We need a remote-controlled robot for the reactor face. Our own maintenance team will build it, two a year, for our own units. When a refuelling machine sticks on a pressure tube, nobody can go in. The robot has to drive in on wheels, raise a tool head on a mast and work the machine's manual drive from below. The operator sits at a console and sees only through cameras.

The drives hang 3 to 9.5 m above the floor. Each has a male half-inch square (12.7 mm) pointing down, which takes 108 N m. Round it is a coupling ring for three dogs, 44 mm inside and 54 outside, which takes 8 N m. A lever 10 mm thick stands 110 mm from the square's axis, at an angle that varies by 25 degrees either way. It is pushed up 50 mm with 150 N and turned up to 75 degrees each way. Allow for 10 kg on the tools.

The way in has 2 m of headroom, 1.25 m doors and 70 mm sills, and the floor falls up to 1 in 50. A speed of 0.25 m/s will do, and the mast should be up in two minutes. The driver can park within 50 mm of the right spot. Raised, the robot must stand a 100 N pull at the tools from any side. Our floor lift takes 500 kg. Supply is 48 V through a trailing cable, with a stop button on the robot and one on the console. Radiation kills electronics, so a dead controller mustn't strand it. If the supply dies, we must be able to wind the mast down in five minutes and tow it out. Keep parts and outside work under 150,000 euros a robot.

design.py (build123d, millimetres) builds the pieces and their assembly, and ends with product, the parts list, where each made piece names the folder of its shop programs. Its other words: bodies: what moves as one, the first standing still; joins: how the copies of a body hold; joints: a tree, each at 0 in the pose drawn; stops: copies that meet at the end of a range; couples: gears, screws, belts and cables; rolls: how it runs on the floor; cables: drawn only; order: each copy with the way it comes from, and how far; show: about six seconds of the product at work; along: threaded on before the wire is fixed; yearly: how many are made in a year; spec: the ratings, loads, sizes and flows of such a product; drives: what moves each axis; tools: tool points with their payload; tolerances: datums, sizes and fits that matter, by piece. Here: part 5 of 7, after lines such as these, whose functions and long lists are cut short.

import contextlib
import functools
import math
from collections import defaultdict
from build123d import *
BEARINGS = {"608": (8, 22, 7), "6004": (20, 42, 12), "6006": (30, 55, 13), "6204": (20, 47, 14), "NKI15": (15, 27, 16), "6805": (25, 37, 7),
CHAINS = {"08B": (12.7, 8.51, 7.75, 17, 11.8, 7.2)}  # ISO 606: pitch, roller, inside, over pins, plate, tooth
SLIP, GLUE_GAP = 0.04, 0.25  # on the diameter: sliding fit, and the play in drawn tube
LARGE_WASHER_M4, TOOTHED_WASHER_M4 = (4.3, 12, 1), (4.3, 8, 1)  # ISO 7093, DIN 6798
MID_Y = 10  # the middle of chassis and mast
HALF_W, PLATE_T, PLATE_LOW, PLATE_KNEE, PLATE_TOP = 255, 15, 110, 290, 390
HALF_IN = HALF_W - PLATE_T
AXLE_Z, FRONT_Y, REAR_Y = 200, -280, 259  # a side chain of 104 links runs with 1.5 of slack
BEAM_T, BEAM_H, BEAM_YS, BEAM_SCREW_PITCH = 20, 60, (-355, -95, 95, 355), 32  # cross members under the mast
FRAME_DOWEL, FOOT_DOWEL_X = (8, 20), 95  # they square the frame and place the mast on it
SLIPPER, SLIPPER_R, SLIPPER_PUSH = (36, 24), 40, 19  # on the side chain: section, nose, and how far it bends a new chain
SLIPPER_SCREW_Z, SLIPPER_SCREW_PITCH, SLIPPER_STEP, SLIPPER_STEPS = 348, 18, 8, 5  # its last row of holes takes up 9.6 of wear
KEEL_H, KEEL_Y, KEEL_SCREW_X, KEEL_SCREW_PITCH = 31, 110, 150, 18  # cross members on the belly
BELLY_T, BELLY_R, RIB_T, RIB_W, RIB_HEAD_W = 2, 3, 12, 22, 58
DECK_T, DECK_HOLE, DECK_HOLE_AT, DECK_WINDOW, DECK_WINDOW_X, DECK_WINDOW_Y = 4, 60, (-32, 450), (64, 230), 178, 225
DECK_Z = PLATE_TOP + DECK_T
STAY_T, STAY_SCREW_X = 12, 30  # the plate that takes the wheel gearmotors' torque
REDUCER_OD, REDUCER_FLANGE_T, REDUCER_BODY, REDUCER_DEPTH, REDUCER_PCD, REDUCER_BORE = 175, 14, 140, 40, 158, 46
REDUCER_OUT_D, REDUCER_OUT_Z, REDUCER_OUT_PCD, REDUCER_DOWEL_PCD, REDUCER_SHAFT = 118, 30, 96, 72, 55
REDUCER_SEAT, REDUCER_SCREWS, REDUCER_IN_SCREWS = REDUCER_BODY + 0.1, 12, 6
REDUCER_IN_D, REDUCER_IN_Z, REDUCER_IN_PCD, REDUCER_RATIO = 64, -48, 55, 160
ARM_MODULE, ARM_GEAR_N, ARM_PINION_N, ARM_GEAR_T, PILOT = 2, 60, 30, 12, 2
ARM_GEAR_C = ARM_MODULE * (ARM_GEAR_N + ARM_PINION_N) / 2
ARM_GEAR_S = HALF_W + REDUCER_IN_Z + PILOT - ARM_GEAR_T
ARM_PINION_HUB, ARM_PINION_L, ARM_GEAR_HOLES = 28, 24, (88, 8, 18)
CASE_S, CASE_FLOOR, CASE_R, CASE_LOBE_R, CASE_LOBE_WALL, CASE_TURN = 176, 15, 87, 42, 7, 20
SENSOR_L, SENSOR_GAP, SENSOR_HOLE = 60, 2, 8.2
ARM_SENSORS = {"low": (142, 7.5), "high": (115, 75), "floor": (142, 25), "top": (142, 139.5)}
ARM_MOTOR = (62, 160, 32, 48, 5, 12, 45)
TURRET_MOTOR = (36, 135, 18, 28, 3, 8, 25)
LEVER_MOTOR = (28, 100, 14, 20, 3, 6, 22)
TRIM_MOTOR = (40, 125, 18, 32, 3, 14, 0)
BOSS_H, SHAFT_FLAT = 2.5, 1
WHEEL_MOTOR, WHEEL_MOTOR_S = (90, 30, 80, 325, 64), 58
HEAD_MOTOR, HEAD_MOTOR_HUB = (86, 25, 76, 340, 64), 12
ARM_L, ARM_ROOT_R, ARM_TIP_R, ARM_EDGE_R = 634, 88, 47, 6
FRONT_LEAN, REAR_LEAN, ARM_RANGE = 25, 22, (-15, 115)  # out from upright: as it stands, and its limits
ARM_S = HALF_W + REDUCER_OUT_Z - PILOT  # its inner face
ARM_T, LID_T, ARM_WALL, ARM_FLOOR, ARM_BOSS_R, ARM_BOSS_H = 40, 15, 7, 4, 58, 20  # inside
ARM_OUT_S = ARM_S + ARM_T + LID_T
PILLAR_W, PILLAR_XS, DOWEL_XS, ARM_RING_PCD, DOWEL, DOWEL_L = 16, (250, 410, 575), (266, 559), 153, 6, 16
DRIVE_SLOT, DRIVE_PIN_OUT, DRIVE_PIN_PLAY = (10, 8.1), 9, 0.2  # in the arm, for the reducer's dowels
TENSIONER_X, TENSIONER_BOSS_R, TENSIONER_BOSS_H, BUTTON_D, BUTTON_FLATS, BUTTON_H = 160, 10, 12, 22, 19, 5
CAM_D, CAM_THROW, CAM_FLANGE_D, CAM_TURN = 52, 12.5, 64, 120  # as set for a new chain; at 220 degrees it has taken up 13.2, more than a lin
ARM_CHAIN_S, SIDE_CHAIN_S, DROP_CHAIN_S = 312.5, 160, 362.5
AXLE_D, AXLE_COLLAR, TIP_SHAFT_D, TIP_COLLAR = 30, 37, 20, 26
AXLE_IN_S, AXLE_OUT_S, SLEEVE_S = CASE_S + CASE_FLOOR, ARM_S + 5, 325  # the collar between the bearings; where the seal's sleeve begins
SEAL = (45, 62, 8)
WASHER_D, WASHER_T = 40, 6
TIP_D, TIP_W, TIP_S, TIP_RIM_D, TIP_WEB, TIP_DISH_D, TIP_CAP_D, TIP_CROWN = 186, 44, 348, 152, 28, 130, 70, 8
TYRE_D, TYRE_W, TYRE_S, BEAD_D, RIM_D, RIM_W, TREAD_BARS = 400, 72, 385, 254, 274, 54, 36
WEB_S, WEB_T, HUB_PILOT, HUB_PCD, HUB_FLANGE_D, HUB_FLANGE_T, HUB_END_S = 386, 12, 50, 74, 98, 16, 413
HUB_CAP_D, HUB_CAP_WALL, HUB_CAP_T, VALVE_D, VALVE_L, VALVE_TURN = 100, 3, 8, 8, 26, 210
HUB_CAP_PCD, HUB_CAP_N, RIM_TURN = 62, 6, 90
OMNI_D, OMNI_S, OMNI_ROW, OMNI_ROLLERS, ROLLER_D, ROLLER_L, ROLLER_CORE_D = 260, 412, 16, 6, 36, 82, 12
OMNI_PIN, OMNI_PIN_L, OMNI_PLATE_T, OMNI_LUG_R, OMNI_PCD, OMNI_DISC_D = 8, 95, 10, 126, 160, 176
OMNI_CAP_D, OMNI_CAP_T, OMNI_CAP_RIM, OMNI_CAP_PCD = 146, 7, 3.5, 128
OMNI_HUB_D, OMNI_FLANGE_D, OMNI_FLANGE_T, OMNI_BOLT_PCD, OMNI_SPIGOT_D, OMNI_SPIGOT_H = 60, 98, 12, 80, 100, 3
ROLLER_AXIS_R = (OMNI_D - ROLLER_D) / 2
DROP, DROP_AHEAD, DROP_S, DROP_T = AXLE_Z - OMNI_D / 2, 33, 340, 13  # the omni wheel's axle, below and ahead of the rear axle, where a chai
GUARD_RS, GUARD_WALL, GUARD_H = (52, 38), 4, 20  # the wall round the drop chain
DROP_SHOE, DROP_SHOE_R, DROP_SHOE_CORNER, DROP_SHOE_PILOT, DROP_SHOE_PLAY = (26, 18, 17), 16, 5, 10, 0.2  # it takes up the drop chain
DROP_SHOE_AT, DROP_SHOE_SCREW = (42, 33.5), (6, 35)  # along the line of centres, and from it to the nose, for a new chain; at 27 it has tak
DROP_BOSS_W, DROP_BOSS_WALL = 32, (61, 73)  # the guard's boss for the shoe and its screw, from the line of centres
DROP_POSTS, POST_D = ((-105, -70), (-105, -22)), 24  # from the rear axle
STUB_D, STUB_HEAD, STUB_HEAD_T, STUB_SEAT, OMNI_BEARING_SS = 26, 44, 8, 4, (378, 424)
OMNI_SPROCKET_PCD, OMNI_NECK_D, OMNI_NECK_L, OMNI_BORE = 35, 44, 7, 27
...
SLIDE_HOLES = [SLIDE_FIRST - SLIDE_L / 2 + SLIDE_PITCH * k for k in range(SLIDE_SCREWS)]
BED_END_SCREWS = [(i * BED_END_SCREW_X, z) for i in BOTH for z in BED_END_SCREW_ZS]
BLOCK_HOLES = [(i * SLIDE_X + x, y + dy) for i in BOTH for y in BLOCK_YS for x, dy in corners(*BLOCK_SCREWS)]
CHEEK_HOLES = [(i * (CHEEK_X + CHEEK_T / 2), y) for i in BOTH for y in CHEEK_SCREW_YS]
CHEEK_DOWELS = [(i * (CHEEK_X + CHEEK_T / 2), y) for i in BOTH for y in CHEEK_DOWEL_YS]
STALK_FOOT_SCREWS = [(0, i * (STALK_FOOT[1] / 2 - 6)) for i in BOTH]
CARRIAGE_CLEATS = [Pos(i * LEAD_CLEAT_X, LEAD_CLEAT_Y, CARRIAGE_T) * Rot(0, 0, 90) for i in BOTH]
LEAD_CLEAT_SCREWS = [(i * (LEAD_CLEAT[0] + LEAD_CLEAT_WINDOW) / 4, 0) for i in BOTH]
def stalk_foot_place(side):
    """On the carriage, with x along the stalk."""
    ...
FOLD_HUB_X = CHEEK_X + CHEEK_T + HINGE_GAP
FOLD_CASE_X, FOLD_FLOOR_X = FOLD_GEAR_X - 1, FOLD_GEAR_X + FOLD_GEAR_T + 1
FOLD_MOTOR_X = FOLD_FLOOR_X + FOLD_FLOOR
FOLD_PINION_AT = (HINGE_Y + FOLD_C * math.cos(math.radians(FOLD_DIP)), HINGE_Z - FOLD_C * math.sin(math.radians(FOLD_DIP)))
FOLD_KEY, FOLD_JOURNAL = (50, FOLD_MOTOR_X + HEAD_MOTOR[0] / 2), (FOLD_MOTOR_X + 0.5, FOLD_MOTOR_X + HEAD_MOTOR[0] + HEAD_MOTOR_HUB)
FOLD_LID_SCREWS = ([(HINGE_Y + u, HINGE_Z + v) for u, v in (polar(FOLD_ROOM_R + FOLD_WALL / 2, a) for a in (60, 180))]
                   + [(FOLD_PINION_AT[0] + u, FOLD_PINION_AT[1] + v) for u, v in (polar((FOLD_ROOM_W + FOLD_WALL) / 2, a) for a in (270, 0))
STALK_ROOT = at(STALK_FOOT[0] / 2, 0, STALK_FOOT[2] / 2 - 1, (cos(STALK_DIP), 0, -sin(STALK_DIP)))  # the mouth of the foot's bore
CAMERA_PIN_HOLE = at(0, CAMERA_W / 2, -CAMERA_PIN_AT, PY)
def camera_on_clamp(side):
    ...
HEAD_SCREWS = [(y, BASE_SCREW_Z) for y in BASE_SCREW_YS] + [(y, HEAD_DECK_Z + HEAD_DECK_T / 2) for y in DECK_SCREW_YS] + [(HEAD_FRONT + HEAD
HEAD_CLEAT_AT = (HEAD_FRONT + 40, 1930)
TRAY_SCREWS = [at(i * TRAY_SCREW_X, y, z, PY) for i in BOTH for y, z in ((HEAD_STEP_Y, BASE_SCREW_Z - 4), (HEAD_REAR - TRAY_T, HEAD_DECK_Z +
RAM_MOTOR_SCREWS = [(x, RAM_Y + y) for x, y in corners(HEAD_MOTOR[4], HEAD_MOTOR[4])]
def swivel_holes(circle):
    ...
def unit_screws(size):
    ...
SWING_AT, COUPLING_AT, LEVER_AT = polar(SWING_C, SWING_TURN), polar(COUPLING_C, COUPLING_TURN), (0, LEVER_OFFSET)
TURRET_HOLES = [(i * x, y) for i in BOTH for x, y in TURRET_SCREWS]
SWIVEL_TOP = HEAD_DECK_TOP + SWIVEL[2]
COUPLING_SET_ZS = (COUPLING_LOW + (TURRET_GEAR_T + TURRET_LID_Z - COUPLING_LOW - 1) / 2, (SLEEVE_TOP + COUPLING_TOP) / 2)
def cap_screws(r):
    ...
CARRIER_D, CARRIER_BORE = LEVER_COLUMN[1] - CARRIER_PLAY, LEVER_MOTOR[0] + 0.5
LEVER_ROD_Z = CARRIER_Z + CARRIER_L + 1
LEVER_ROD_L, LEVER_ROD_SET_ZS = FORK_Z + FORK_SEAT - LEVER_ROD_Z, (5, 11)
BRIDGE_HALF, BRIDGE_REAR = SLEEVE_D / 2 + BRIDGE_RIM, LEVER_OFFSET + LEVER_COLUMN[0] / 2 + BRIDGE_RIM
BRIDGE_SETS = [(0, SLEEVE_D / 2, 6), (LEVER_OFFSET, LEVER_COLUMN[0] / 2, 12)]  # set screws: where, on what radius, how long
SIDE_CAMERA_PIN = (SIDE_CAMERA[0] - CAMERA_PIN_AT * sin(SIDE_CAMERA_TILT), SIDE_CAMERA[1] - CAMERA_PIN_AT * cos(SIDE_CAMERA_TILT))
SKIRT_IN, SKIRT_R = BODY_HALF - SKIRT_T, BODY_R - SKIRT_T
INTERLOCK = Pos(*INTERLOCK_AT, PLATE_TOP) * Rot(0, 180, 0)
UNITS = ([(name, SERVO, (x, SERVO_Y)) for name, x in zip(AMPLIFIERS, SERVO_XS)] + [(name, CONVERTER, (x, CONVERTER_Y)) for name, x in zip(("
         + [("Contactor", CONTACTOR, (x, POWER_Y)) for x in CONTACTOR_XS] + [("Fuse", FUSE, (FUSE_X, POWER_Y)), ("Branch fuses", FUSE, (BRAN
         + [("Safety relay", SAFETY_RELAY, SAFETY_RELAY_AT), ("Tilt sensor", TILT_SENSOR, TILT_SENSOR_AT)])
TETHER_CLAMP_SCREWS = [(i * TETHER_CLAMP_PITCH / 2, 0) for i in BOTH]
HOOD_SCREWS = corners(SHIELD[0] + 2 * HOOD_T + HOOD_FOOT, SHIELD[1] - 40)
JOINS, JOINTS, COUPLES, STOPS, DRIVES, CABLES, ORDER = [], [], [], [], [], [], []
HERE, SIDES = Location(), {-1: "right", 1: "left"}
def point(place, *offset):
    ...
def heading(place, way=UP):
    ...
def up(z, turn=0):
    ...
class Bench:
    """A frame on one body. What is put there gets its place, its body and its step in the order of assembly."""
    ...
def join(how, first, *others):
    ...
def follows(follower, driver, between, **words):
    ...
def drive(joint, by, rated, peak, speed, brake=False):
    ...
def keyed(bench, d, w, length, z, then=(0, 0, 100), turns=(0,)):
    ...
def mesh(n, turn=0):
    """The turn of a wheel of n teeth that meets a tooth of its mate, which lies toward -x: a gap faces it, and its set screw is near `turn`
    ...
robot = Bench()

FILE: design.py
# ---------------------------------------------------------------- platform
PAIR = (0, 180)


def corner(bench, side, y, out, angle=0, body=None):
    """On a pivot: z is the distance from the middle plane, and x points off the robot, raised by the angle."""
    return bench.at(at(0, y, AXLE_Z, (side, 0, 0), (0, out * cos(angle), sin(angle))), body)


def pivot_name(side, out):
    return f"{'front' if out < 0 else 'rear'} {SIDES[side]}"


def axle_body(side, out):
    return f"{SIDES[side]} drive" if out < 0 else f"rear {SIDES[side]} axle"


def fit_arm_drive(bench, side, y, out):
    """Reducer, gear case and axle of one corner; gives the axle and its side sprocket."""
    name, axle = pivot_name(side, out), axle_body(side, out)
    arm, wave, motor = f"{name} arm", f"{name} wave generator", f"{name} arm motor"
    b, lean, hand = corner(bench, side, y, out, CASE_TURN), FRONT_LEAN if out < 0 else REAR_LEAN, side * out
    _, output, shaft = b.unit([("Reducer", None), ("Reducer output", arm, up(0, hand * (90 - lean - CASE_TURN))), ("Reducer input", wave)], up(HALF_W))
    gear = b.put("Arm gear", up(ARM_GEAR_S), DOWN, body=wave)
    b.at(body=wave).screw("Cap", 4, 12, on(ring(REDUCER_IN_PCD, REDUCER_IN_SCREWS), ARM_GEAR_S + 4, DOWN))
    with b.group(f"{name} gear case", DOWN) as g:
        g.put("Gear case", up(CASE_S))
        m, turn = g.at(Pos(ARM_GEAR_C, 0, CASE_S)), mesh(ARM_PINION_N, 180)
        by = m.unit([("Arm motor", None), ("Arm motor shaft", motor, up(0, turn))], way=DOWN)
        m.screw("Cap", 5, 16, on(ring(ARM_MOTOR[3], 4, 45), CASE_FLOOR - 6))
        p = m.at(up(ARM_GEAR_S - CASE_S, turn), motor)
        wheel = p.put("Arm pinion")
        p.screw("Set", 5, 8, [at(ARM_MOTOR[5] / 2 - SHAFT_FLAT + 8, 0, (ARM_GEAR_T + ARM_PINION_L) / 2, PX)])
        inner = g.bearing("6006", up(AXLE_IN_S - BEARINGS["6006"][2]), axle, None)[0]
    flange = on(ring(REDUCER_PCD, REDUCER_SCREWS), HALF_W + REDUCER_FLANGE_T)
    b.screw("Cap", 6, 25, flange[:1])
    b.screw("Cap", 6, 40, flange[1:])
    a = corner(bench, side, y, out, 90, axle)
    shaft_copy = a.put("Front axle" if out < 0 else "Rear axle", travel=300)
    join("press", shaft_copy, inner)
    keyed(a, AXLE_D, 8, *SIDE_KEY, None, PAIR)
    sprocket = a.put("Side sprocket", up(SIDE_CHAIN_S), DOWN, 130)
    b.joint(arm, "chassis", up(ARM_S), way=(0, 0, -hand), range=[limit - lean for limit in ARM_RANGE])
    b.joint(wave, "chassis", up(ARM_GEAR_S), way=(0, 0, -hand))
    b.joint(motor, "chassis", Pos(ARM_GEAR_C, 0, ARM_GEAR_S), way=(0, 0, -hand))
    b.joint(axle, "chassis", up(AXLE_OUT_S), way=(0, 0, side))
    follows(wave, arm, [shaft, output], ratio=-REDUCER_RATIO, unit=True)
    follows(motor, wave, [wheel, gear], ratio=-ARM_GEAR_N / ARM_PINION_N)
    drive(arm, by, 580, 840, 5, True)
    return shaft_copy, sprocket


def fit_side(bench, side):
    bench.put("Side plate", at(side * (HALF_IN + HALF_W) / 2 - PLATE_T / 2, way=PX))
    (front, first), (rear, second) = (fit_arm_drive(bench, side, *pivot) for pivot in PIVOTS)
    driven, idle = axle_body(side, -1), axle_body(side, 1)
    chain = bench.chain("Side chain", at(side * SIDE_CHAIN_S, FRONT_Y, AXLE_Z, PX))
    follows(idle, driven, [second, first], belt=chain)
    a = corner(bench, side, FRONT_Y, -1, 90, driven)
    keyed(a, AXLE_D, 8, *MOTOR_KEY, then=None)
    by = corner(bench, side, FRONT_Y, 1).unit([("Wheel motor", None), ("Wheel motor output", driven, up(0, 90 * side))], up(WHEEL_MOTOR_S), DOWN)
    drive(driven, by, 140, 280, 80, True)
    for b, s in ((a, WHEEL_MOTOR_S + 0.5), (corner(bench, side, REAR_Y, 1, 90, idle), WHEEL_MOTOR_S + WHEEL_MOTOR[0])):
        b.put("End washer", up(s) * FLIP, travel=30)
        b.screw("Sunk", 8, 20, [up(s - WASHER_T) * FLIP])
    switches = [at(side * HALF_W, *about_pivot(y, out, *spot), (side, 0, 0)) for y, out in PIVOTS for spot in ARM_SENSORS.values()]
    bench.many("Limit switch", [place * up(ARM_S - SENSOR_GAP - HALF_W) for place in switches], DOWN, 60)
    bench.many("Switch nut", switches, travel=40)
    ribs = [at(side * (HALF_IN - RIB_T / 2) - end * RIB_T / 2, MID_Y, 0, (end, 0, 0), (0, end, 0)) for end in BOTH]
    for end, place in zip(BOTH, ribs):
        bench.put("Nose rib", place, (0, 0, -side * end), 30)
    bench.screw("Button", 6, 25, [at(side * HALF_W, MID_Y + end * u, z, (side, 0, 0)) for end in BOTH for u, z in RIB_SCREWS])
    posts = [at(side * HALF_W, REAR_Y + y, AXLE_Z + z, (side, 0, 0)) for y, z in DROP_POSTS]
    bench.many("Drop post", posts)
    bench.screw("Cap", 8, 30, [place * up(-PLATE_T) * FLIP for place in posts])
    return front, rear


def fit_arm(side, y, out, axle_copy):
    name, axle, lean = pivot_name(side, out), axle_body(side, out), FRONT_LEAN if out < 0 else REAR_LEAN
    arm, tip = f"{name} arm", f"{name} tip wheel"
    b, a = corner(robot, side, y, out, 90 - lean, arm), corner(robot, side, y, out, 90, axle)
    b.many("Dowel 8x20", on(REDUCER_DOWELS, ARM_S + PILOT + DRIVE_PIN_OUT - FRAME_DOWEL[1]), travel=20)  # shut in by the arm
    with b.group(arm) as g:
        tray, t = g.put("Arm", up(ARM_S)), g.at(Pos(ARM_L, 0, 0), tip)
        inner, outer = g.bearing("6006", up(AXLE_OUT_S), axle, None, DOWN)
        join("press", tray, outer, *g.many("Dowel 6x16", on([(x, 0) for x in DOWEL_XS], ARM_S + ARM_T - DOWEL_L / 2)))
        with t.group(f"{name} tip shaft") as s:
            join("press", s.put("Tip shaft"), s.bearing("6004", up(TIP_BEARING_SS[0]), tip, arm, DOWN)[0])
            keyed(s, TIP_SHAFT_D, 6, *TIP_KEYS[0], None, PAIR)
            small = s.put("Tip sprocket", up(ARM_CHAIN_S))
    join("press", axle_copy, inner)
    b.screw("Cap", 8, 20, on(ring(REDUCER_OUT_PCD, REDUCER_SCREWS), ARM_S + ARM_BOSS_H - 9))
    keyed(a, AXLE_D, 8, *ARM_KEY, turns=PAIR)
    large = a.put("Arm sprocket", up(ARM_CHAIN_S), travel=130)
    b.put("Tension rocker", ROCKER_PLACE * up(ARM_S + ARM_FLOOR))
    b.put("Chain tensioner", Pos(TENSIONER_X, 0, 0) * up(ARM_S + ARM_FLOOR, CAM_TURN))
    b.screw("Cap", 8, 45, [at(TENSIONER_X, 0, ARM_OUT_S + BUTTON_H - 9)])
    follows(tip, axle, [small, large], belt=b.chain("Arm chain", up(ARM_CHAIN_S)))
    b.joint(tip, arm, Pos(ARM_L, 0, TIP_S), way=(0, 0, side))
    with b.group(f"{name} arm lid") as g:
        lid = g.put("Arm lid", up(ARM_S + ARM_T))
        join("press", lid, g.put("Shaft seal", up(ARM_OUT_S - SEAL[2])), g.bearing("6004", Pos(ARM_L, 0, TIP_BEARING_SS[1]), tip, None, DOWN)[1])
    b.screw("Cap", 5, 20, on(LID_SCREWS, ARM_OUT_S - 5))
    t = b.at(Pos(ARM_L, 0, 0), tip)
    t.put("Tip spacer", up(TIP_BEARING_SS[1] + BEARINGS["6004"][2]))
    keyed(t, TIP_SHAFT_D, 6, *TIP_KEYS[1], then=None)
    with t.group(tip) as g:
        join("glue", g.put("Tip wheel", up(TIP_S)), g.put("Tip tread", up(TIP_S)))
    t.put("Tip cap", up(TIP_S + TIP_WEB))
    t.screw("Sunk", 4, 25, on(TIP_CAP_SCREWS, TIP_S + TIP_W))
    t.screw("Sunk", 8, 30, [up(TIP_S + TIP_W)])


def fit_front_wheel(side):
    a = corner(robot, side, FRONT_Y, -1, 90, axle_body(side, -1))
    keyed(a, AXLE_D, 8, *HUB_KEY, then=None)
    a.put("Wheel hub", up(SLEEVE_S))
    tyre, _ = a.unit([("Tyre", None), ("Rim", None)], up(TYRE_S, RIM_TURN))
    a.screw("Cap", 10, 25, on(ring(HUB_PCD, 4, 45), WEB_S + WEB_T))
    a.put("Hub cap", up(HUB_END_S))
    a.screw("Sunk", 8, 25, [up(HUB_END_S + HUB_CAP_T)])
    a.screw("Sunk", 4, 30, on(ring(HUB_CAP_PCD, HUB_CAP_N), HUB_END_S + HUB_CAP_T))
    return [a.body, tyre]

def fit_omni_wheel(side):
    axle, omni = axle_body(side, 1), f"{SIDES[side]} omni wheel"
    a, b = corner(robot, side, REAR_Y, 1, 90, axle), robot.at(at(0, REAR_Y, AXLE_Z, (side, 0, 0), (0, side, 0)))
    centre = Pos(-side * DROP_AHEAD, -DROP, 0)
    a.put("Seal sleeve", up(SLEEVE_S))
    with b.group(f"{SIDES[side]} drop plate") as g:
        plate, stub = g.put(f"{SIDES[side].title()} drop plate", up(DROP_S)), g.put("Omni stub", centre * up(STUB_S))
        g.screw("Sunk", 10, 25, [centre * up(DROP_S) * FLIP])
        join("press", plate, g.bearing("6006", up(DROP_S), axle, None)[1])
    b.screw("Button", 8, 25, on([(side * y, z) for y, z in DROP_POSTS], DROP_S + DROP_T))
    keyed(a, AXLE_D, 8, *DROP_KEY, None, PAIR)
    w, width, rollers = b.at(centre * up(OMNI_S), omni), BEARINGS["6204"][2], []
    with b.group(f"{SIDES[side]} drop drive") as d:  # the endless chain is laid round both sprockets, and all three slide on together
        with d.at(centre * up(OMNI_S), omni).group(f"{SIDES[side]} omni hub") as g:
            hub, small, face = g.put("Omni hub"), g.put("Omni sprocket", up(DROP_CHAIN_S - OMNI_S), DOWN), OMNI_HUB_ENDS[0] - CHAINS["08B"][5]
            g.screw("Sunk", 4, 16, on(ring(OMNI_SPROCKET_PCD, 4), face, DOWN))
            join("press", hub, *g.many("Spring pin 4x12", on(ring(OMNI_SPROCKET_PCD, 4, 45), face + 1), DOWN, 20))
            first = g.bearing("6204", up(OMNI_BEARING_SS[0] - OMNI_S), "chassis", None)[1]
            g.put("Omni spacer", up(OMNI_BEARING_SS[0] + width - OMNI_S), body="chassis")
            join("press", hub, first, g.bearing("6204", up(OMNI_BEARING_SS[1] - OMNI_S), "chassis", None)[1])
        large = Bench(a.frame, axle, d.steps).put("Drop sprocket", up(DROP_CHAIN_S), DOWN)
        chain = d.chain("Drop chain", at(0, 0, DROP_CHAIN_S, (0, 0, -side), tuple(centre.position)))
    join("snap", stub, w.put("Circlip", up(OMNI_BEARING_SS[1] + width - OMNI_S), body="chassis"))
    a.put("End washer", up(DROP_END_S))
    a.screw("Sunk", 8, 20, [up(DROP_END_S + WASHER_T)])
    s = b.at(up(DROP_S) * drop_shoe_place(side))
    s.put("Drop shoe", Pos(DROP_SHOE_AT[1], 0, 0), UP, GUARD_H + 0.5, (100, 0, 0))
    s.screw("Set", *DROP_SHOE_SCREW, [at(DROP_SHOE_AT[1] + DROP_SHOE[0] - DROP_SHOE_PILOT + DROP_SHOE_SCREW[1], 0, GUARD_H / 2, PX)])
    s.put("Shoe nut", at(DROP_BOSS_WALL[1], 0, GUARD_H / 2, PX), travel=20)
    with w.group(omni) as g:
        g.put("Omni disc")
        for k, row in enumerate((g, g.at(up(0, 180 / OMNI_ROLLERS) * FLIP))):
            row.put("Omni plate", up(OMNI_ROW) * FLIP, DOWN)
            for n in range(OMNI_ROLLERS):
                name, r = f"{SIDES[side]} roller {k * OMNI_ROLLERS + n + 1}", row.at(up(OMNI_ROW, 360 * n / OMNI_ROLLERS) * at(ROLLER_AXIS_R, way=PY, x_dir=UP))
                with r.group(name, PX, 60) as s:
                    core, barrel = s.put("Roller core", body=name), s.put("Omni roller", body=name)
                    s.put("Roller pin", up(-OMNI_PIN_L / 2), travel=110)
                join("glue", core, barrel)
                r.joint(name, omni, holds_by="load")
                rollers.append(barrel)
            row.put("Omni plate", up(OMNI_ROW))
            row.screw("Sunk", 6, 30, on(ring(OMNI_PCD, OMNI_ROLLERS, 180 / OMNI_ROLLERS), OMNI_ROW + OMNI_PLATE_T))
    w.screw("Cap", 8, 30, on(ring(OMNI_BOLT_PCD, 4), OMNI_BOSS))
    w.put("Omni cap", up(OMNI_HUB_ENDS[1]))
    w.screw("Sunk", 4, 12, on(ring(OMNI_CAP_PCD, 3), OMNI_HUB_ENDS[1] + OMNI_CAP_RIM))
    w.joint(omni, "chassis", way=(0, 0, side))
    follows(omni, axle, [small, large], belt=chain)
    return [omni, *rollers]


def fit_chassis():
    """Both sides with their drives, joined by the cross members; gives the axles."""
    axles = {-1: fit_side(robot, -1)}
    for k, y in enumerate(BEAM_YS, 1):
        with robot.at(Pos(0, MID_Y + y, PLATE_TOP - BEAM_H / 2)).group(f"cross member {k}", PX, 30, (0, 0, 200)) as g:
            places = [at(i * (HALF_IN - FRAME_DOWEL[1] / 2), way=(i, 0, 0)) for i in BOTH] + [at(FOOT_DOWEL_X, 0, (BEAM_H - FRAME_DOWEL[1]) / 2)] * (abs(y) == BEAM_YS[-1])
            join("press", g.put("Cross member"), *g.many("Dowel 8x20", places, travel=20))
    with robot.group("left side", PX, 300) as aside:
        axles[1] = fit_side(aside, 1)
    robot.screw("Button", 8, 30, [at(side * HALF_W, MID_Y + y, z, (side, 0, 0)) for side in BOTH for y in BEAM_YS for z in BEAM_SCREW_ZS])
    for side in BOTH:
        robot.put("Chain slipper", at(side * SIDE_CHAIN_S, SLIPPER_Y, 0, PX), PY)
        robot.screw("Cap", 6, 40, [at(side * SIDE_CHAIN_S + x, SLIPPER_Y - SLIPPER[1] / 2, SLIPPER_SCREW_Z, MY) for x in SLIPPER_SCREW_XS])
    return axles


def fit_keel():
    top = PLATE_LOW + BELLY_T + KEEL_H
    with robot.group("keel", DOWN) as g:
        g.put("Keel member", Pos(0, MID_Y - KEEL_Y, top - KEEL_H / 2))
        g.put("Torque stay", up(top))
        g.screw("Cap", 8, 25, on(STAY_FEET, top + STAY_T))
    robot.put("Keel member", Pos(0, MID_Y + KEEL_Y, top - KEEL_H / 2), DOWN)
    robot.screw("Button", 6, 25, [at(side * HALF_W, MID_Y + i * KEEL_Y, z, (side, 0, 0)) for side in BOTH for i in BOTH for z in KEEL_SCREW_ZS])
    robot.screw("Cap", 8, 25, on(STAY_SCREWS, top, DOWN))
    for piece, turn in (("Belly sheet", 180), ("Rear belly sheet", 0)):
        belly = robot.at(Pos(0, MID_Y, PLATE_LOW) * up(0, turn))
        panel = belly.put(piece, way=DOWN, travel=300)
        belly.screw("Button", 5, 12, BELLY_SCREWS)
    join("snap", panel, belly.put("Port plug", CRANK_PORT, travel=20))


# ---------------------------------------------------------------- mast
def stage_body(stage):
    return f"stage {stage}" if stage else "chassis"


def rail_frame(stage, row):
    """On the outer face of a rail, at the floor; row is 0 in front and 180 behind."""
    return Pos(0, MID_Y, 0) * up(0, row) * Pos(0, stage * STAGE_PITCH - MAST_HALF, 0)


def flank(bench, side, x):
    """A side of the mast, seen from outside: x runs across it, y is the height, and z points off it."""
    return bench.at(at(side * x, MID_Y, 0, (side, 0, 0), (0, side, 0)))


SHEAVE_PLACE = Pos(SHEAVE_X, RAIL_WEB / 2, MAST_TOP - CHAIN_DROP)
CABLE_SHEAVE_PLACE = Pos(CABLE_X, RAIL_WEB / 2, MAST_TOP - CABLE_DROP)
ON_WEB = {-1: at(way=MY), 1: at(0, RAIL_WEB, 0, PY)}  # the outer and the inner face


def fit_chain_sheave(bench, name):
    """Goes into its window from outside, along its slant."""
    b = bench.at(SHEAVE_PLACE * up(0, SHEAVE_SKEW))
    with b.group(f"{name} block", MX) as g:
        block, a = g.put("Sheave block"), g.at(at(way=PY))
        with a.group(name, MY) as s:
            wheel, (_, outer) = s.put("Chain sheave", body=name), s.bearing("NKI15", up(-SHEAVE_W / 2), None, name)
        join("press", wheel, outer)
        join("press", a.put("Sheave axle", travel=30), block)
    bench.screw("Sunk", 5, 12, [SHEAVE_PLACE * at(x, -RAIL_WEB / 2 - TAB_T, z, MY) for x, z in TAB_SCREWS])
    b.joint(name, bench.body, way=PY, holds_by="load")


def fit_cable_sheave(bench, name):
    b = bench.at(CABLE_SHEAVE_PLACE * at(way=PX, x_dir=MY))
    with b.group(name, PX) as g:
        g.put("Cable sheave", body=name)
        g.put("Sheave pin")
    b.screw("Button", 4, 8, [at(RAIL_WEB / 2 + PIN_END_T, 0, i * PIN_SCREW_X, PX) for i in BOTH])
    b.joint(name, bench.body, holds_by="load")


def fit_cable_cleat(bench, face, z):
    b = bench.at(Pos(CABLE_X, 0, z) * ON_WEB[face])
    b.put("Cable cleat", travel=20)
    b.screw("Button", 4, 10, on([(i * CABLE_CLEAT_PITCH / 2, 0) for i in BOTH], CABLE_CLEAT[2]))


def fit_guides(bench):
    """In each track of the next rail: a fixed roller on one flank and an eccentric one on the other, above and below, and two pads on its floor."""
    turn = math.degrees(math.acos((TRACK_W - GUIDE_D - 2 * GUIDE_PLAY) / GUIDE_THROW))
    places = lambda x, drops, out: [at(i * x, GUIDE_Y, z, (out * i, 0, 0)) for i in BOTH for z in under(MAST_TOP, drops)]
    bench.many("Guide roller", places(EAR_X, GUIDE_DROPS, -1), travel=20)
    bench.many("Eccentric roller", [place * up(0, turn) for place in places(EAR_X, ECCENTRIC_DROPS, -1)], travel=20)
    bench.screw("Set", 8, 20, places(TRACK_X + GUIDE_PLAY + PAD_L - PAD_THREAD + 20, PAD_DROPS, 1))
    bench.many("Wear pad", places(TRACK_X + GUIDE_PLAY, PAD_DROPS, 1), DOWN, 20)
    bench.many("Thin nut", places(RAIL_HALF, ECCENTRIC_DROPS + PAD_DROPS, 1), travel=10)


def fit_anchor(bench):
    b = bench.at(Pos(ANCHOR_X, 0, MAST_TOP - ANCHOR_DROP))
    anchor, pin = b.put("Chain anchor", way=PY), b.put("Anchor pin", Pos(0, ANCHOR_Y, 0) * up(0, SHEAVE_SKEW) * at(0, -ANCHOR_HEAD[1] / 2, 0, PY), travel=20)
    join("press", anchor, pin, b.put("Dowel 10x20", at(0, 0, -sum(ANCHOR_SCREWS) / 2, PY), DOWN, 30))
    b.screw("Sunk", 6, 16, on_web([(0, -s) for s in ANCHOR_SCREWS]))


def fit_lug(bench, name):
    """At the rail's lower end, under the chain that lifts it."""
    b = bench.at(Pos(BOLT_X, 0, RAIL_LOW))
    b.put("Anchor lug", at(-LUG_W / 2, way=PX), PX)
    b.screw("Sunk", 6, 12, on_web([(0, z) for z in LUG_SCREWS]))
    with b.at(Pos(0, BOLT_Y, 0) * up(0, SHEAVE_SKEW + 90)).group(name, travel=60) as g:
        g.put("Chain bolt")
        g.put("Thin nut", way=DOWN, travel=40)
    b.put("Chain nut", at(0, BOLT_Y, -LUG_TOE, DOWN), travel=30)


def fit_mast_switches(bench):
    """Each looks at the floor of the first stage's track, and two nuts hold it in the ear."""
    for z, name in zip(MAST_SENSOR_ZS, ("lower", "upper")):
        b = bench.at(at(-EAR_X, GUIDE_Y, z, PX))
        with b.group(f"{name} mast switch", travel=30) as g:
            g.put("Mast switch", up(EAR_X - TRACK_X - SENSOR_GAP))
            g.put("Switch nut", travel=20)
        b.put("Switch nut", up(EAR_X - RAIL_HALF) * FLIP, travel=20)


def fit_rail(bench, stage, row):
    """Slides on from below, over the rail inside it, with its guides backed off."""
    b, side = bench.at(rail_frame(stage, row), stage_body(stage)), "rear" if row else "front"
    with b.group(f"{side} rail {stage}", DOWN, RAIL_L + 100) as g:
        part = g.put("Stage rail" if stage else "Fixed rail", up(RAIL_LOW if stage else FOOT_Z))
        if stage < STAGES:
            fit_guides(g)
        if stage < STAGES - 1:
            fit_anchor(g)
        if stage > 1:
            fit_lug(g, f"{side} chain bolt {stage}")
        if not stage:
            join("snap", part, g.put("Mast grommet", at(CABLE_X, 0, FOOT_Z + MAST_CABLE_Z, MY), travel=20))
            fit_cable_cleat(g, 1, FOOT_Z + FIXED_CLEAT_Z)
            if row:
                fit_mast_switches(g)
        elif stage % 2 == 0:
            for face, rise in zip(BOTH, CABLE_CLEAT_RISES):
                fit_cable_cleat(g, face, RAIL_LOW + rise)
    if stage % 2:
        fit_cable_sheave(b, f"{side} cable sheave {stage}")
    if 0 < stage < STAGES:
        fit_chain_sheave(b, f"{side} sheave {stage}")


def way_point(bench, p, way=None):
    return [bench.body, point(bench.frame, *p), *([heading(bench.frame, way)] if way else [])]


def on_rail(stage, row, place=HERE):
    return Bench(rail_frame(stage, row) * place, stage_body(stage))


def over_sheave(bench, r):
    """Up at -x, over the top and down at +x."""
    return [way_point(bench, (-r * cos(a), 0, r * sin(a)), (sin(a), 0, cos(a))) for a in (0, 45, 90, 135, 180)]


def lift_chain(stage, row):
    """From the stage outside, over this stage's sheave, down to the stage inside."""
    start = way_point(on_rail(stage - 1, row), (ANCHOR_X, ANCHOR_Y, MAST_TOP - ANCHOR_DROP + LEAF_PIN / 2), UP)
    end = way_point(on_rail(stage + 1, row), (BOLT_X, BOLT_Y, RAIL_LOW + CHAIN_BOLT[2] + LEAF_PIN / 2), DOWN)
    return {"d": 7, "finish": "blackened steel", "through": [start, *over_sheave(on_rail(stage, row, SHEAVE_PLACE * up(0, SHEAVE_SKEW)), SHEAVE_R), end]}


def fit_lift_drive():
    b, s = robot.at(Pos(0, MID_Y, 0)), robot.at(Pos(0, MID_Y, 0), "lift screw")
    b.put("Mast foot", up(DECK_Z))
    b.screw("Cap", 8, 35, on(FOOT_SCREWS, FOOT_Z))
    for row in (0, 180):
        with robot.at(rail_frame(0, row) * Pos(0, RAIL_WEB, FOOT_Z)).group(f"{'rear' if row else 'front'} rail shoe") as g:
            join("press", g.put("Rail shoe"), *g.many("Dowel 6x16", on(SHOE_DOWELS, -DOWEL_L / 2), DOWN, 20))
    b.screw("Cap", 8, 60, on(SHOE_FEET, FOOT_Z + SHOE_H - 14))
    buffer = b.many("Buffer", on([(i * BUFFER_X, 0) for i in BOTH], FOOT_Z))[0]
    with b.group("lift screw", travel=200) as g:
        turning, yoke = g.at(body=s.body), g.at(body="stage 1")
        screw, nut = g.unit([("Lift screw", s.body), ("Lift nut", yoke.body, up(YOKE_LOW, 90))])
        beam = yoke.put("Yoke beam", up(YOKE_LOW), travel=1000)
        yoke.screw("Button", 6, 20, on(nut_holes(NUT_28[5], 90), YOKE_LOW - NUT_28[3], DOWN))
        with g.group("thrust housing", DOWN, 200) as h:
            housing = h.put("Thrust housing")
            cone, cup = h.unit([("Taper cone", s.body), ("Taper cup", None)], up(TAPER_Z))
            join("press", housing, cup, h.bearing("6004", up(RADIAL_Z), s.body, None, DOWN)[1])
        join("press", screw, cone)
        turning.put("Lock nut", up(RADIAL_Z - LOCK_NUT_T), DOWN)
        keyed(turning, SCREW_END_D, 5, *SCREW_KEY, then=None)
        washer = turning.put("End washer", up(SCREW_TOP))
        turning.screw("Sunk", 8, 20, [up(SCREW_TOP + WASHER_T)])
    b.screw("Cap", 6, 20, on(THRUST_SCREWS, THRUST_TOP))
    by = b.unit([("Lift motor", None), ("Lift motor output", s.body)], up(THRUST_LOW), DOWN, 300)
    b.screw("Cap", 6, 80, on(ring(THRUST_MOTOR_PCD, 4, 45), THRUST_LOW - WORM_BOX[2] + 10, DOWN))
    join("glue", by[0], b.put("Crank guide", up(THRUST_LOW) * MOTOR_TAIL))
    b.joint("stage 1", "chassis", up(RAIL_LOW), "slide", range=[0, STROKE])
    s.joint(s.body, "chassis", up(TAPER_Z))
    follows(s.body, "stage 1", [screw, nut], ratio=-360 / SCREW_LEAD, unit=True)
    drive("stage 1", by, 12000, 16000, 12.5, True)
    STOPS.extend([{"joint": "stage 1", "at": 0, "between": [beam, buffer]}, {"joint": "stage 1", "at": STROKE, "between": [nut, washer]}])


def fit_ties(bench, side):
    """Screws and dowels lie under each tie's face, as the next one passes close over it."""
    for stage, top in TIES:
        f, foot = flank(bench, side, RAIL_HALF).at(body=stage_body(stage)), tie_sizes(stage, top)[2]
        part = f.put(tie_name(stage, top))
        kind, seat_z, dowel = ("Cap", TIE_GRIP, "Dowel 6x16") if foot > min(TIE_FEET) else ("Sunk", foot, "Dowel 6x12")
        f.screw(kind, 6, 12, on(tie_holes(stage, top, TIE_SCREW_IN), seat_z))
        join("press", part, *f.many(dowel, on(tie_holes(stage, top, TIE_EDGE), -TIE_DOWEL_DEEP), travel=40))
    band = flank(bench, side, RAIL_HALF + TOP_TIE_FEET[0]).at(body="stage 1")
    band.many("Tie boss", on(TIE_EYES, 0))
    band.many("Tie cleat", on(TIE_CLEATS, 0))
    band.screw("Button", 4, 6, on(BAND_SCREWS, CLEAT_SIZE[2]))


def fit_braces(bench):
    for row in (0, 180):
        b = bench.at(rail_frame(0, row))
        for side in BOTH:
            b.put("Corner angle", Pos(side * BRACE_X, -CORNER_T, CORNER_Z) * Rot(0, 90 + 90 * side, 0), MY)
        b.screw("Button", 4, 8, [at(i * CORNER_SCREW_X, -CORNER_T, CORNER_Z + z, MY) for i in BOTH for z in CORNER_RISES if CORNER_Z + z != COLLAR_SCREW_Z])
        b.screw("Cap", 6, 10, [at(x, -CORNER_T, CORNER_Z + z, MY) for x, z in corners(2 * CORNER_SCREW_X, 2 * CORNER_BOLT_RISE)])
    for side in BOTH:
        f = flank(bench, side, BRACE_X)
        f.put("Brace plate")
        f.screw("Button", 4, 8, on([(i * BRACE_SCREW_Y, CORNER_Z + z) for i in BOTH for z in BRACE_SCREW_RISES if CORNER_Z + z != COLLAR_SCREW_Z], BRACE_T))


def fit_mast():
    """The stages are nested from the inside out, and the whole is lowered over the lift screw."""
    with robot.group("mast", travel=1000) as mast:
        for row in (0, 180):
            fit_rail(mast, STAGES, row)
        mast.put("Mast cap", Pos(0, MID_Y, MAST_TOP), body=stage_body(STAGES))
        for row in (0, 180):
            mast.at(rail_frame(STAGES, row), stage_body(STAGES)).screw("Button", 8, 20, on_web([(x, MAST_TOP + z) for x, z in CAP_SCREWS]))
        for stage in range(STAGES - 1, -1, -1):
            for row in (0, 180):
                fit_rail(mast, stage, row)
        for side in BOTH:
            fit_ties(mast, side)
    for side, row in zip(BOTH, (0, 180)):
        robot.at(rail_frame(0, row) * up(FOOT_Z)).screw("Button", 8, 16, on_web(SHOE_SCREWS))
        flank(robot, side, YOKE_X).at(Pos(0, YOKE_LOW, 0), "stage 1").screw("Sunk", 8, 20, on(YOKE_BEAM_HOLES, YOKE_T))
    fit_braces(robot)
    for stage in range(2, STAGES + 1):
        robot.joint(stage_body(stage), stage_body(stage - 1), Pos(0, MID_Y, RAIL_LOW), "slide")
        COUPLES.append({"follows": stage_body(stage), "drive": stage_body(stage - 1), "ratio": 1, "cable": True})
        CABLES.extend(lift_chain(stage - 1, row) for row in (0, 180))


# ---------------------------------------------------------------- erector and tool head
def across(x, y=0, z=0, x_dir=PY):
    """A place whose z is the robot's x."""
    return at(x, y, z, PX, x_dir)


def fit_stalk(bench, side):
    foot = bench.at(up(CARRIAGE_TOP) * stalk_foot_place(side))
    block = foot.put("Stalk foot")
    foot.screw("Cap", 5, 30, on(STALK_FOOT_SCREWS, STALK_FOOT[2] - 5))
    stalk = foot.put("Stalk", STALK_ROOT * up(-STALK_GRIP))
    mouth = foot.frame * STALK_ROOT * up(STALK_L - 2 * STALK_GRIP + 6)
    along = mouth.z_axis.direction
    aside = (Vector(PY) - along * along.Y).normalized()
    clamp = Plane(mouth.position, x_dir=along * cos(STALK_SWEEP) + aside * sin(STALK_SWEEP), z_dir=along.cross(aside))
    c = bench.at(clamp.location)
    holder = c.put("Camera clamp", way=(cos(STALK_SWEEP), -sin(STALK_SWEEP), 0))
    join("glue", stalk, block, holder)
    join("press", holder, c.put("Dowel 4x12", camera_on_clamp(side) * CAMERA_PIN_HOLE * up(-CAMERA_PIN[1] / 2), DOWN, 20))
    c.put("Camera", camera_on_clamp(side), MY)
    c.screw("Cap", 6, 30, [at(CLAMP_SCREW_X, 7 - CLAMP[1] / 2, 0, MY)])


def fit_cleat(bench, place):
    bench.put("Lead cleat", place)
    bench.screw("Button", 4, 20, [place * p for p in on(LEAD_CLEAT_SCREWS, LEAD_CLEAT[2])])


def fit_fold_drive(hinge):
    """Gear, pinion and gearmotor in one case, which slides onto the hinge shaft."""
    (y, z), turn, carriage = FOLD_PINION_AT, mesh(FOLD_PINION_N) - FOLD_DIP, robot.at(body="trim")
    with carriage.group("fold drive", PX, FOLD_MOTOR_X - FOLD_HUB_X + 2, (0, -400, 0)) as g:
        m, p = g.at(across(FOLD_MOTOR_X, y, z)), g.at(across(0, y, z) * up(0, turn), "fold motor")
        join("press", g.put("Fold case", across(FOLD_CASE_X)), g.put("Fold bush", across(FOLD_MOTOR_X, HINGE_Y, HINGE_Z), DOWN))
        by = m.unit([("Fold motor", None, up(0, -90)), ("Fold motor output", p.body, up(0, turn))])
        m.screw("Sunk", 6, 20, on(corners(HEAD_MOTOR[4], HEAD_MOTOR[4]), -FOLD_FLOOR, DOWN))
        with p.group("fold pinion", DOWN, 200) as k:
            wheel = k.put("Fold pinion")
            keyed(k, HEAD_MOTOR[1], 8, *FOLD_KEY, then=None)
        p.screw("Set", 6, 8, [at(-(HEAD_MOTOR[1] - SLIP) / 2 - 8, 0, FOLD_MOTOR_X + HEAD_MOTOR[0] + HEAD_MOTOR_HUB / 2, MX)])
        gear = g.put("Fold gear", hinge, DOWN, body="fold")
        g.put("Fold lid", across(FOLD_CASE_X - FOLD_LID_T), DOWN)
        g.screw("Sunk", 3, 8, [at(FOLD_CASE_X - FOLD_LID_T, u, v, MX) for u, v in FOLD_LID_SCREWS])
    carriage.screw("Cap", 6, 20, on([(FOLD_SCREW_X, u) for u in FOLD_SCREW_YS], CARRIAGE_TOP))
    p.joint(p.body, "trim", up(FOLD_MOTOR_X))
    follows(p.body, "fold", [wheel, gear], ratio=-FOLD_GEAR_N / FOLD_PINION_N)
    drive("fold", by, 300, 340, 5, True)

def fit_erector():
    """Neck, bed and carriage; gives the stop pad."""
    top = robot.at(body=stage_body(STAGES))
    j = top.at(at(0, MID_Y + CAP_HALF_L, MAST_TOP + CAP_PORT_Z, PY))
    j.put("Junction box")
    j.screw("Button", 5, 12, on([(i * JUNCTION_SCREW_X, 0) for i in BOTH], 3))
    top.put("Neck", Pos(0, MID_Y, BED_Z - NECK_H))
    b = top.at(Pos(0, BED_Y, BED_Z))
    b.put("Bed")
    top.screw("Cap", 8, 50, on([(x, MID_Y + y) for x, y in ring(NECK_PCD, 4, 45)], BED_Z + BED_FLOOR))
    for side in BOTH:
        r = b.at(Pos(side * SLIDE_X, 0, BED_H))
        block = r.unit([("Slide rail", None), *[("Slide block", "trim", Pos(0, y - BED_Y, 0)) for y in BLOCK_YS]])[1:]
        for covered in (False, True):  # the blocks are run forward for the screws under them
            r.screw("Cap", 3, 10, on([(0, y) for y in SLIDE_HOLES if covered == (BLOCK_YS[0] - BLOCK[1] < BED_Y + y < BLOCK_YS[1] + BLOCK[1])], SLIDE_H - 4.5))
        r.steps[-1]["aside"] = {name: [0, TRIM_RANGE[0], 0] for name in block}
    s, ends = b.at(at(0, 0, TRIM_AXIS, PY, MX), "trim screw"), []
    for end in BOTH:
        e = b.at(at(0, end * BED_L / 2, 0, (0, end, 0), (-end, 0, 0)))
        if end > 0:
            with s.group("trim screw", travel=600) as g:
                seat_place = up(NUT_BLOCK_Y + NUT_BLOCK_L / 2 - BED_Y) * Rot(0, 180, 0)
                screw, nut = g.unit([("Trim screw", None), ("Trim nut", "trim", seat_place)])
                g.put("Nut block", seat_place, travel=400, body="trim")
                g.at(seat_place, "trim").screw("Cap", 4, 16, on(nut_holes(NUT_12[5]), -NUT_12[3], DOWN))
        with e.group(f"{'front' if end < 0 else 'rear'} bed end") as g:
            ends.append(g.put("Front bed end" if end < 0 else "Rear bed end"))
            a = g.at(Pos(0, TRIM_AXIS, 0))
            if end > 0:
                by = a.unit([("Trim motor", None), ("Trim motor shaft", s.body)], up(BED_END_T) * FLIP, DOWN)
                a.screw("Cap", 3, 14, on(ring(TRIM_MOTOR[3], 4, 45), 3, DOWN))
            join("press", ends[-1], a.bearing("608", HERE, s.body, None, DOWN)[1])
        e.screw("Cap", 6, 16, on(BED_END_SCREWS, BED_END_T - 6))
    top.joint("trim", top.body, Pos(0, 0, CARRIAGE_Z), "slide", PY, range=TRIM_RANGE)
    s.joint(s.body, top.body)
    follows(s.body, "trim", [screw, nut], ratio=-360 / TRIM_LEAD, unit=True)
    drive("trim", by, 500, 680, 10)
    STOPS.extend({"joint": "trim", "at": limit, "between": pair} for limit, pair in zip(TRIM_RANGE, map(list, zip(block, ends))))
    c = robot.at(body="trim")
    plate = c.put("Carriage", up(CARRIAGE_Z))
    c.screw("Cap", 3, 10, on(BLOCK_HOLES, CARRIAGE_TOP - 3.5))
    c.screw("Cap", 5, 12, on([(i * NUT_BLOCK_SCREW_X, NUT_BLOCK_Y) for i in BOTH], CARRIAGE_TOP - 5))
    join("press", plate, *c.many("Dowel 6x16", on(CHEEK_DOWELS, CARRIAGE_TOP - DOWEL_L / 2), travel=20))
    for side in BOTH:
        with c.group(f"{SIDES[side]} cheek") as g:
            cheek = g.put("Cheek", across(side * (CHEEK_X + CHEEK_T / 2) - CHEEK_T / 2, HINGE_Y, HINGE_Z))
            join("press", cheek, g.put("Hinge bush", at(side * CHEEK_X, HINGE_Y, HINGE_Z, (-side, 0, 0))))
        fit_stalk(c, side)
    c.screw("Cap", 6, 20, on(CHEEK_HOLES, CARRIAGE_TOP + CHEEK_FOOT))
    pad = c.put("Stop pad", Pos(0, STOP_Y, CARRIAGE_TOP))
    c.screw("Sunk", 5, 16, [at(0, STOP_Y, HEAD_LOW)])
    for place in CARRIAGE_CLEATS:
        fit_cleat(c, up(CARRIAGE_Z) * place)
    return pad


def fit_turret_motor(bench, name, turn, distance, z, teeth_z):
    """Stands on the floor above z and points down; its pinion's hub lies on the far side of the teeth, or between them and the motor."""
    m, body = bench.at(up(0, turn) * Pos(distance, 0, 0)), f"{name} motor"
    spin, hub_down = mesh(TURRET_PINION_N), teeth_z < TURRET_Z
    by = m.unit([(f"{name.title()} motor", None, up(0, turn)), (f"{name.title()} motor shaft", body, up(0, -spin))], up(z + MOTOR_SEAT_T) * FLIP, DOWN, 200)
    m.at(up(0, -turn)).screw("Cap", 3, 8, on(ring(TURRET_MOTOR[3], 4, 45), z + 3, DOWN))
    p = m.at(up(teeth_z, spin) * (up(TURRET_GEAR_T) * FLIP if hub_down else HERE), body)
    wheel = p.put("Turret pinion", way=UP if hub_down else DOWN)
    p.screw("Set", 5, 6, [at(TURRET_MOTOR[5] / 2 - SHAFT_FLAT + 6, 0, (TURRET_GEAR_T + TURRET_PINION_L) / 2, PX)])
    m.joint(body, "turret", up(z))
    return by, wheel


def fit_turret(bench, fixed_gear):
    t = bench.at(body="turret")
    c, floor = t.at(up(0, COUPLING_TURN), "coupling"), TURRET_Z + TURRET_FLOOR
    push, turning = t.at(Pos(*LEVER_AT, 0), "lever push"), t.at(Pos(*LEVER_AT, 0), "lever turn")
    with t.group("turret", travel=900) as g:
        g.put("Turret")
        by, wheel = fit_turret_motor(g, "swing", SWING_TURN, SWING_C, TURRET_Z, SWIVEL_TOP)
        pusher = g.unit([("Actuator", None), ("Actuator rod", push.body)], Pos(*LEVER_AT, floor))
        g.screw("Button", 4, 20, on([(i * ACTUATOR_SCREW_X, LEVER_OFFSET) for i in BOTH], TURRET_Z, DOWN))
    t.screw("Cap", 4, 25, on(swivel_holes(SWIVEL[3]), floor - 5))
    t.joint("turret", "fold", up(SWIVEL_TOP), range=[-SWING_RANGE, SWING_RANGE])
    follows("swing motor", "turret", [wheel, fixed_gear], ratio=SWING_N / TURRET_PINION_N)
    drive("turret", by, 12, 24, 20)
    with t.group("turret lid", travel=900) as g:
        lid, k = g.put("Turret lid"), g.at(up(0, COUPLING_TURN), c.body)
        by, wheel = fit_turret_motor(g, "coupling", COUPLING_TURN, COUPLING_C, TURRET_LID_Z, COUPLING_LOW)
        g.put("Camera post", Pos(POST_X, 0, 0))
        g.screw("Cap", 6, 30, [at(POST_X, 0, TURRET_LID_Z + 8, DOWN)])
        column, lever_column, sleeve = g.put("Ram column"), g.put("Lever column", Pos(*LEVER_AT, 0)), g.put("Ram sleeve")
        (low_inner, low_outer), (high_inner, high_outer) = g.bearing("6807", up(TURRET_LID_Z), c.body, None, DOWN), g.bearing("6807", up(SLEEVE_TOP - BEARINGS["6807"][2]), c.body, None)
        join("glue", k.put("Coupling tube", travel=700), low_inner, high_inner)
        gear = k.put("Coupling gear", up(COUPLING_LOW), DOWN)
        k.screw("Set", 5, 6, [at(COUPLING_TUBE[0] / 2 - SHAFT_FLAT + 6, 0, COUPLING_SET_ZS[0], PX)])
    join("glue", lid, column, lever_column)
    join("glue", column, sleeve)
    join("press", lid, low_outer)
    join("press", sleeve, high_outer)
    t.screw("Cap", 5, 30, on(TURRET_HOLES, TURRET_TOP - 5))
    c.joint(c.body, "turret", up(TURRET_LID_Z))
    follows("coupling motor", c.body, [wheel, gear], ratio=-COUPLING_N / TURRET_PINION_N)
    drive(c.body, by, 10, 20, 60)
    push.put("Carrier foot", up(CARRIER_Z), travel=450)
    with push.group("lever carrier", travel=450) as g:
        join("press", g.put("Lever carrier", up(CARRIER_Z)), g.put("Lead sleeve", at(0, CARRIER_BORE / 2, CARRIER_Z + CARRIER_PORT_Z, PY), travel=10))
        by = g.unit([("Lever motor", None), ("Lever motor shaft", turning.body)], up(LEVER_MOTOR_Z), DOWN, 200)
        g.screw("Button", 3, 10, on(ring(LEVER_MOTOR[3], 4, 45), CARRIER_Z + CARRIER_L))
        g.put("Lever rod", up(LEVER_ROD_Z), body=turning.body)
        g.at(body=turning.body).screw("Set", 3, 4, [at(LEVER_MOTOR[5] / 2 - SHAFT_FLAT + 4, 0, LEVER_ROD_Z + z, PX) for z in LEVER_ROD_SET_ZS])
    guide = push.screw("Cap", 4, 10, [at(CARRIER_D / 2 - 1, 0, CARRIER_Z + GUIDE_SCREW_Z, PX)])[0]
    cap = t.put("Lever cap", Pos(*LEVER_AT, 0), travel=150)
    t.at(Pos(*LEVER_AT, 0)).screw("Button", 4, 8, cap_screws(LEVER_COLUMN[0] / 2))
    join("press", cap, t.put("Lever bush", Pos(*LEVER_AT, LEVER_CAP_TOP)))
    push.joint(push.body, "turret", up(CARRIER_Z), "slide", range=[0, LEVER_STROKE])
    turning.joint(turning.body, push.body, up(LEVER_MOTOR_Z), range=[-90, 90])
    STOPS.extend({"joint": push.body, "at": limit, "between": [guide, lever_column]} for limit in (0, LEVER_STROKE))
    drive(push.body, pusher, 200, 300, 10)
    drive(turning.body, by, 3, 5, 30)
    with t.at(Pos(POST_X, 0, POST_TOP)).group("upright camera", UP, CAMERA_SPIGOT_L + 8, (100, 0, 0)) as g:
        g.put("Camera", up(CAMERA_FOOT_T + CAMERA_L / 2))
        g.put("Camera foot", way=DOWN)
        g.screw("Cap", 6, 25, [up(-CAMERA_SPIGOT_L) * FLIP])
    t.screw("Set", 4, 5, [at(POST_X + (CAMERA_SPIGOT - SLIP) / 2 + 5, 0, POST_TOP - CAMERA_SPIGOT_L / 2, PX)])
    t.put("Bridge", up(BRIDGE_Z), travel=200)
    for y, r, length in BRIDGE_SETS:
        t.screw("Set", 5, length, [at(r - 0.02 + length, y, BRIDGE_Z + BRIDGE_T / 2, PX)])
    with c.group("crown") as g:
        join("press", g.put("Coupling crown", up(SLEEVE_TOP)), g.put("Crown bush", up(SLEEVE_TOP + CROWN_H - DOG_H)))
    c.screw("Set", 6, 10, [at(COUPLING_TUBE[0] / 2 - SHAFT_FLAT + 10, 0, COUPLING_SET_ZS[1], PX)])
    turning.put("Lever fork", up(FORK_Z))
    turning.screw("Set", 5, 10, [at(LEVER_ROD_D / 2 - SHAFT_FLAT + 10, 0, FORK_Z + FORK_SEAT / 2 + 1, PX)])
    b = t.at(at(0, BRIDGE_REAR + BRACKET_T, 0, MY))
    with b.group("camera bracket", DOWN) as g:
        join("press", g.put("Camera bracket"), g.put("Dowel 4x12", Pos(*SIDE_CAMERA_PIN, 0), travel=20))
    b.screw("Button", 5, 12, on([(i * BRACKET_SCREW_X, BRIDGE_Z + BRIDGE_T / 2) for i in BOTH], 0, DOWN))
    t.put("Camera", Pos(SIDE_CAMERA[0], BRIDGE_REAR - CAMERA_W / 2, SIDE_CAMERA[1]) * Rot(0, SIDE_CAMERA_TILT, 0), MY)
    b.screw("Button", 6, 12, on([SIDE_CAMERA], 0, DOWN))


def fit_head(pad):
    head = robot.at(body="fold")
    with head.group("head") as g:
        base, r = g.put("Head base"), g.at(Pos(0, RAM_Y, 0))
        ram = r.at(body="ram")
        join("glue", base, r.put("Laser", up(HEAD_LOW + BASE_POCKET + 2)))
        by = r.unit([("Ram motor", None, up(0, 90)), ("Ram motor output", ram.body)], up(BASE_TOP))
        g.screw("Cap", 6, 35, on(RAM_MOTOR_SCREWS, HEAD_LOW + BASE_POCKET, DOWN))
        with ram.group("ram spindle") as s:
            s.put("Ram spindle")
            keyed(s, SPINDLE[0], 8, *SPINDLE_KEY, then=None)
        ram.screw("Set", 6, 8, [at(-(SPINDLE[0] - SLIP) / 2 - 8, 0, BASE_TOP + HEAD_MOTOR[0] + HEAD_MOTOR_HUB / 2, MX)])
        g.put("Head side", across(-HEAD_HALF), DOWN)
        g.put("Head front", way=MY)
        g.put("Head deck", travel=900)
        g.put("Head side", across(HEAD_IN))
        g.screw("Button", 5, 12, [at(i * HEAD_HALF, y, z, (i, 0, 0)) for i in BOTH for y, z in HEAD_SCREWS])
        join("glue", base, *g.many("Hinge collar", [at(i * HEAD_IN, HINGE_Y, HINGE_Z, (i, 0, 0)) for i in BOTH], travel=20))
        g.put("Head tray", way=PY, travel=300)
        g.screw("Button", 5, 10, [p * up(TRAY_T) for p in TRAY_SCREWS])
        r.unit([("Swivel outer ring", None), ("Swivel inner ring", "turret")], up(HEAD_DECK_TOP), travel=900)
        fixed_gear = r.put("Swing gear", up(SWIVEL_TOP), travel=900)
        r.screw("Cap", 4, 25, on(swivel_holes(SWIVEL[4]), SWIVEL_TOP + TURRET_GEAR_T - 4))
        fit_turret(r, fixed_gear)
        ram.put("Ram socket", up(SOCKET_Z))
        ram.screw("Set", 6, 10, [at(SPINDLE_FLATS / 2 + 10, 0, (SOCKET_Z + SPINDLE_TOP) / 2, PX)])
        fit_unit(g, "Head driver", HEAD_DRIVER, Pos(0, HEAD_DRIVER_Y, HEAD_DECK_TOP), 8)
        fit_cleat(g, across(HEAD_HALF, *HEAD_CLEAT_AT))
    ram.joint(ram.body, "fold", up(BASE_TOP))
    drive(ram.body, by, 108, 216, 90, True)
    h = head.at(across(0, HINGE_Y, HINGE_Z, MY))
    with h.group("hinge shaft", DOWN, 250) as g:  # its cap stops it where the pins' holes are in line
        shaft = g.put("Hinge shaft")
        g.put("Hinge cap", up(-FOLD_HUB_X) * FLIP)
        g.screw("Sunk", 6, 16, [up(-FOLD_HUB_X - HINGE_CAP[1]) * FLIP])
    fit_fold_drive(h.frame)
    join("press", shaft, *h.many("Dowel 8x40", [at(-FOLD_HUB_D / 2, 0, z, PX) for z in (-HINGE_PIN_X, HINGE_PIN_X, FOLD_PIN_X)], travel=50))
    h.joint("fold", "trim", range=[0, FOLD_RANGE], after={"trim": TRIM_RANGE[0]})
    STOPS.append({"joint": "fold", "at": 0, "between": [base, pad]})


# ---------------------------------------------------------------- electrics and covers
def fit_unit(bench, piece, size, place, screw=6):
    bench.put(piece, place)
    bench.screw("Button", 4, screw, [place * p for p in on(unit_screws(size), 2)])


def fit_deck():
    join("snap", robot.put("Deck", up(PLATE_TOP)), robot.put("Deck grommet", Pos(*DECK_HOLE_AT, DECK_Z), travel=20))
    for place in [Pos(i * SKIRT_IN, y, DECK_Z) * up(0, 90 - 90 * i) for i in BOTH for y in SKIRT_CLEAT_YS]:
        robot.put("Skirt cleat", place)
        robot.screw("Cap", 6, 20, [place * Pos(SKIRT_CLEAT_X - SKIRT_IN, 0, SKIRT_CLEAT[2] - 7)])
    below, feet = robot.at(INTERLOCK), corners(*BOARD_SCREWS)
    below.many("Short standoff", on(feet, 0), travel=20)
    below.put("Interlock board", up(SHORT_STANDOFF_H))
    below.screw("Button", 3, 6, on(feet, SHORT_STANDOFF_H + BOARD_T))


def fit_electrics():
    for piece, size, (x, y) in UNITS:
        fit_unit(robot, piece, size, Pos(x, y, DECK_Z))
    clamp, height = robot.at(Pos(TETHER_AT[0], TETHER_CLAMP_Y, TETHER_AT[1])), TETHER_AT[1] - DECK_Z
    clamp.put("Tether clamp", FLIP, DOWN)
    clamp.put("Tether clamp")
    clamp.screw("Cap", 8, 65, on(TETHER_CLAMP_SCREWS, height))
    clamp.many("Clamp nut", on(TETHER_CLAMP_SCREWS, -height - DECK_T, DOWN), travel=20)
    earth = robot.at(Pos(*EARTH_AT, DECK_Z))
    earth.put("Toothed washer", travel=10)
    earth.put("Ring terminal", up(TOOTHED_WASHER_M4[2]), travel=10)
    earth.screw("Button", 4, 6, [up(TOOTHED_WASHER_M4[2] + 1)])
    s, feet, z = robot.at(Pos(*SHIELD_AT, DECK_Z)), corners(*BOARD_SCREWS), 0
    s.put("Shield floor")
    for board in ("Relay board", "Controller board", "Controller board"):
        s.many("Standoff" if z else "Short standoff", on(feet, z))
        z += STANDOFF_H if z else SHORT_STANDOFF_H
        s.put(board, up(z, 0 if board == "Relay board" else 180))  # the controllers' headers face the rear
        z += BOARD_T
    s.screw("Button", 3, 6, on(feet, z))
    s.put("Shield", travel=150)
    s.put("Shield hood", travel=150)
    s.screw("Button", 4, 6, on(HOOD_SCREWS, HOOD_T))
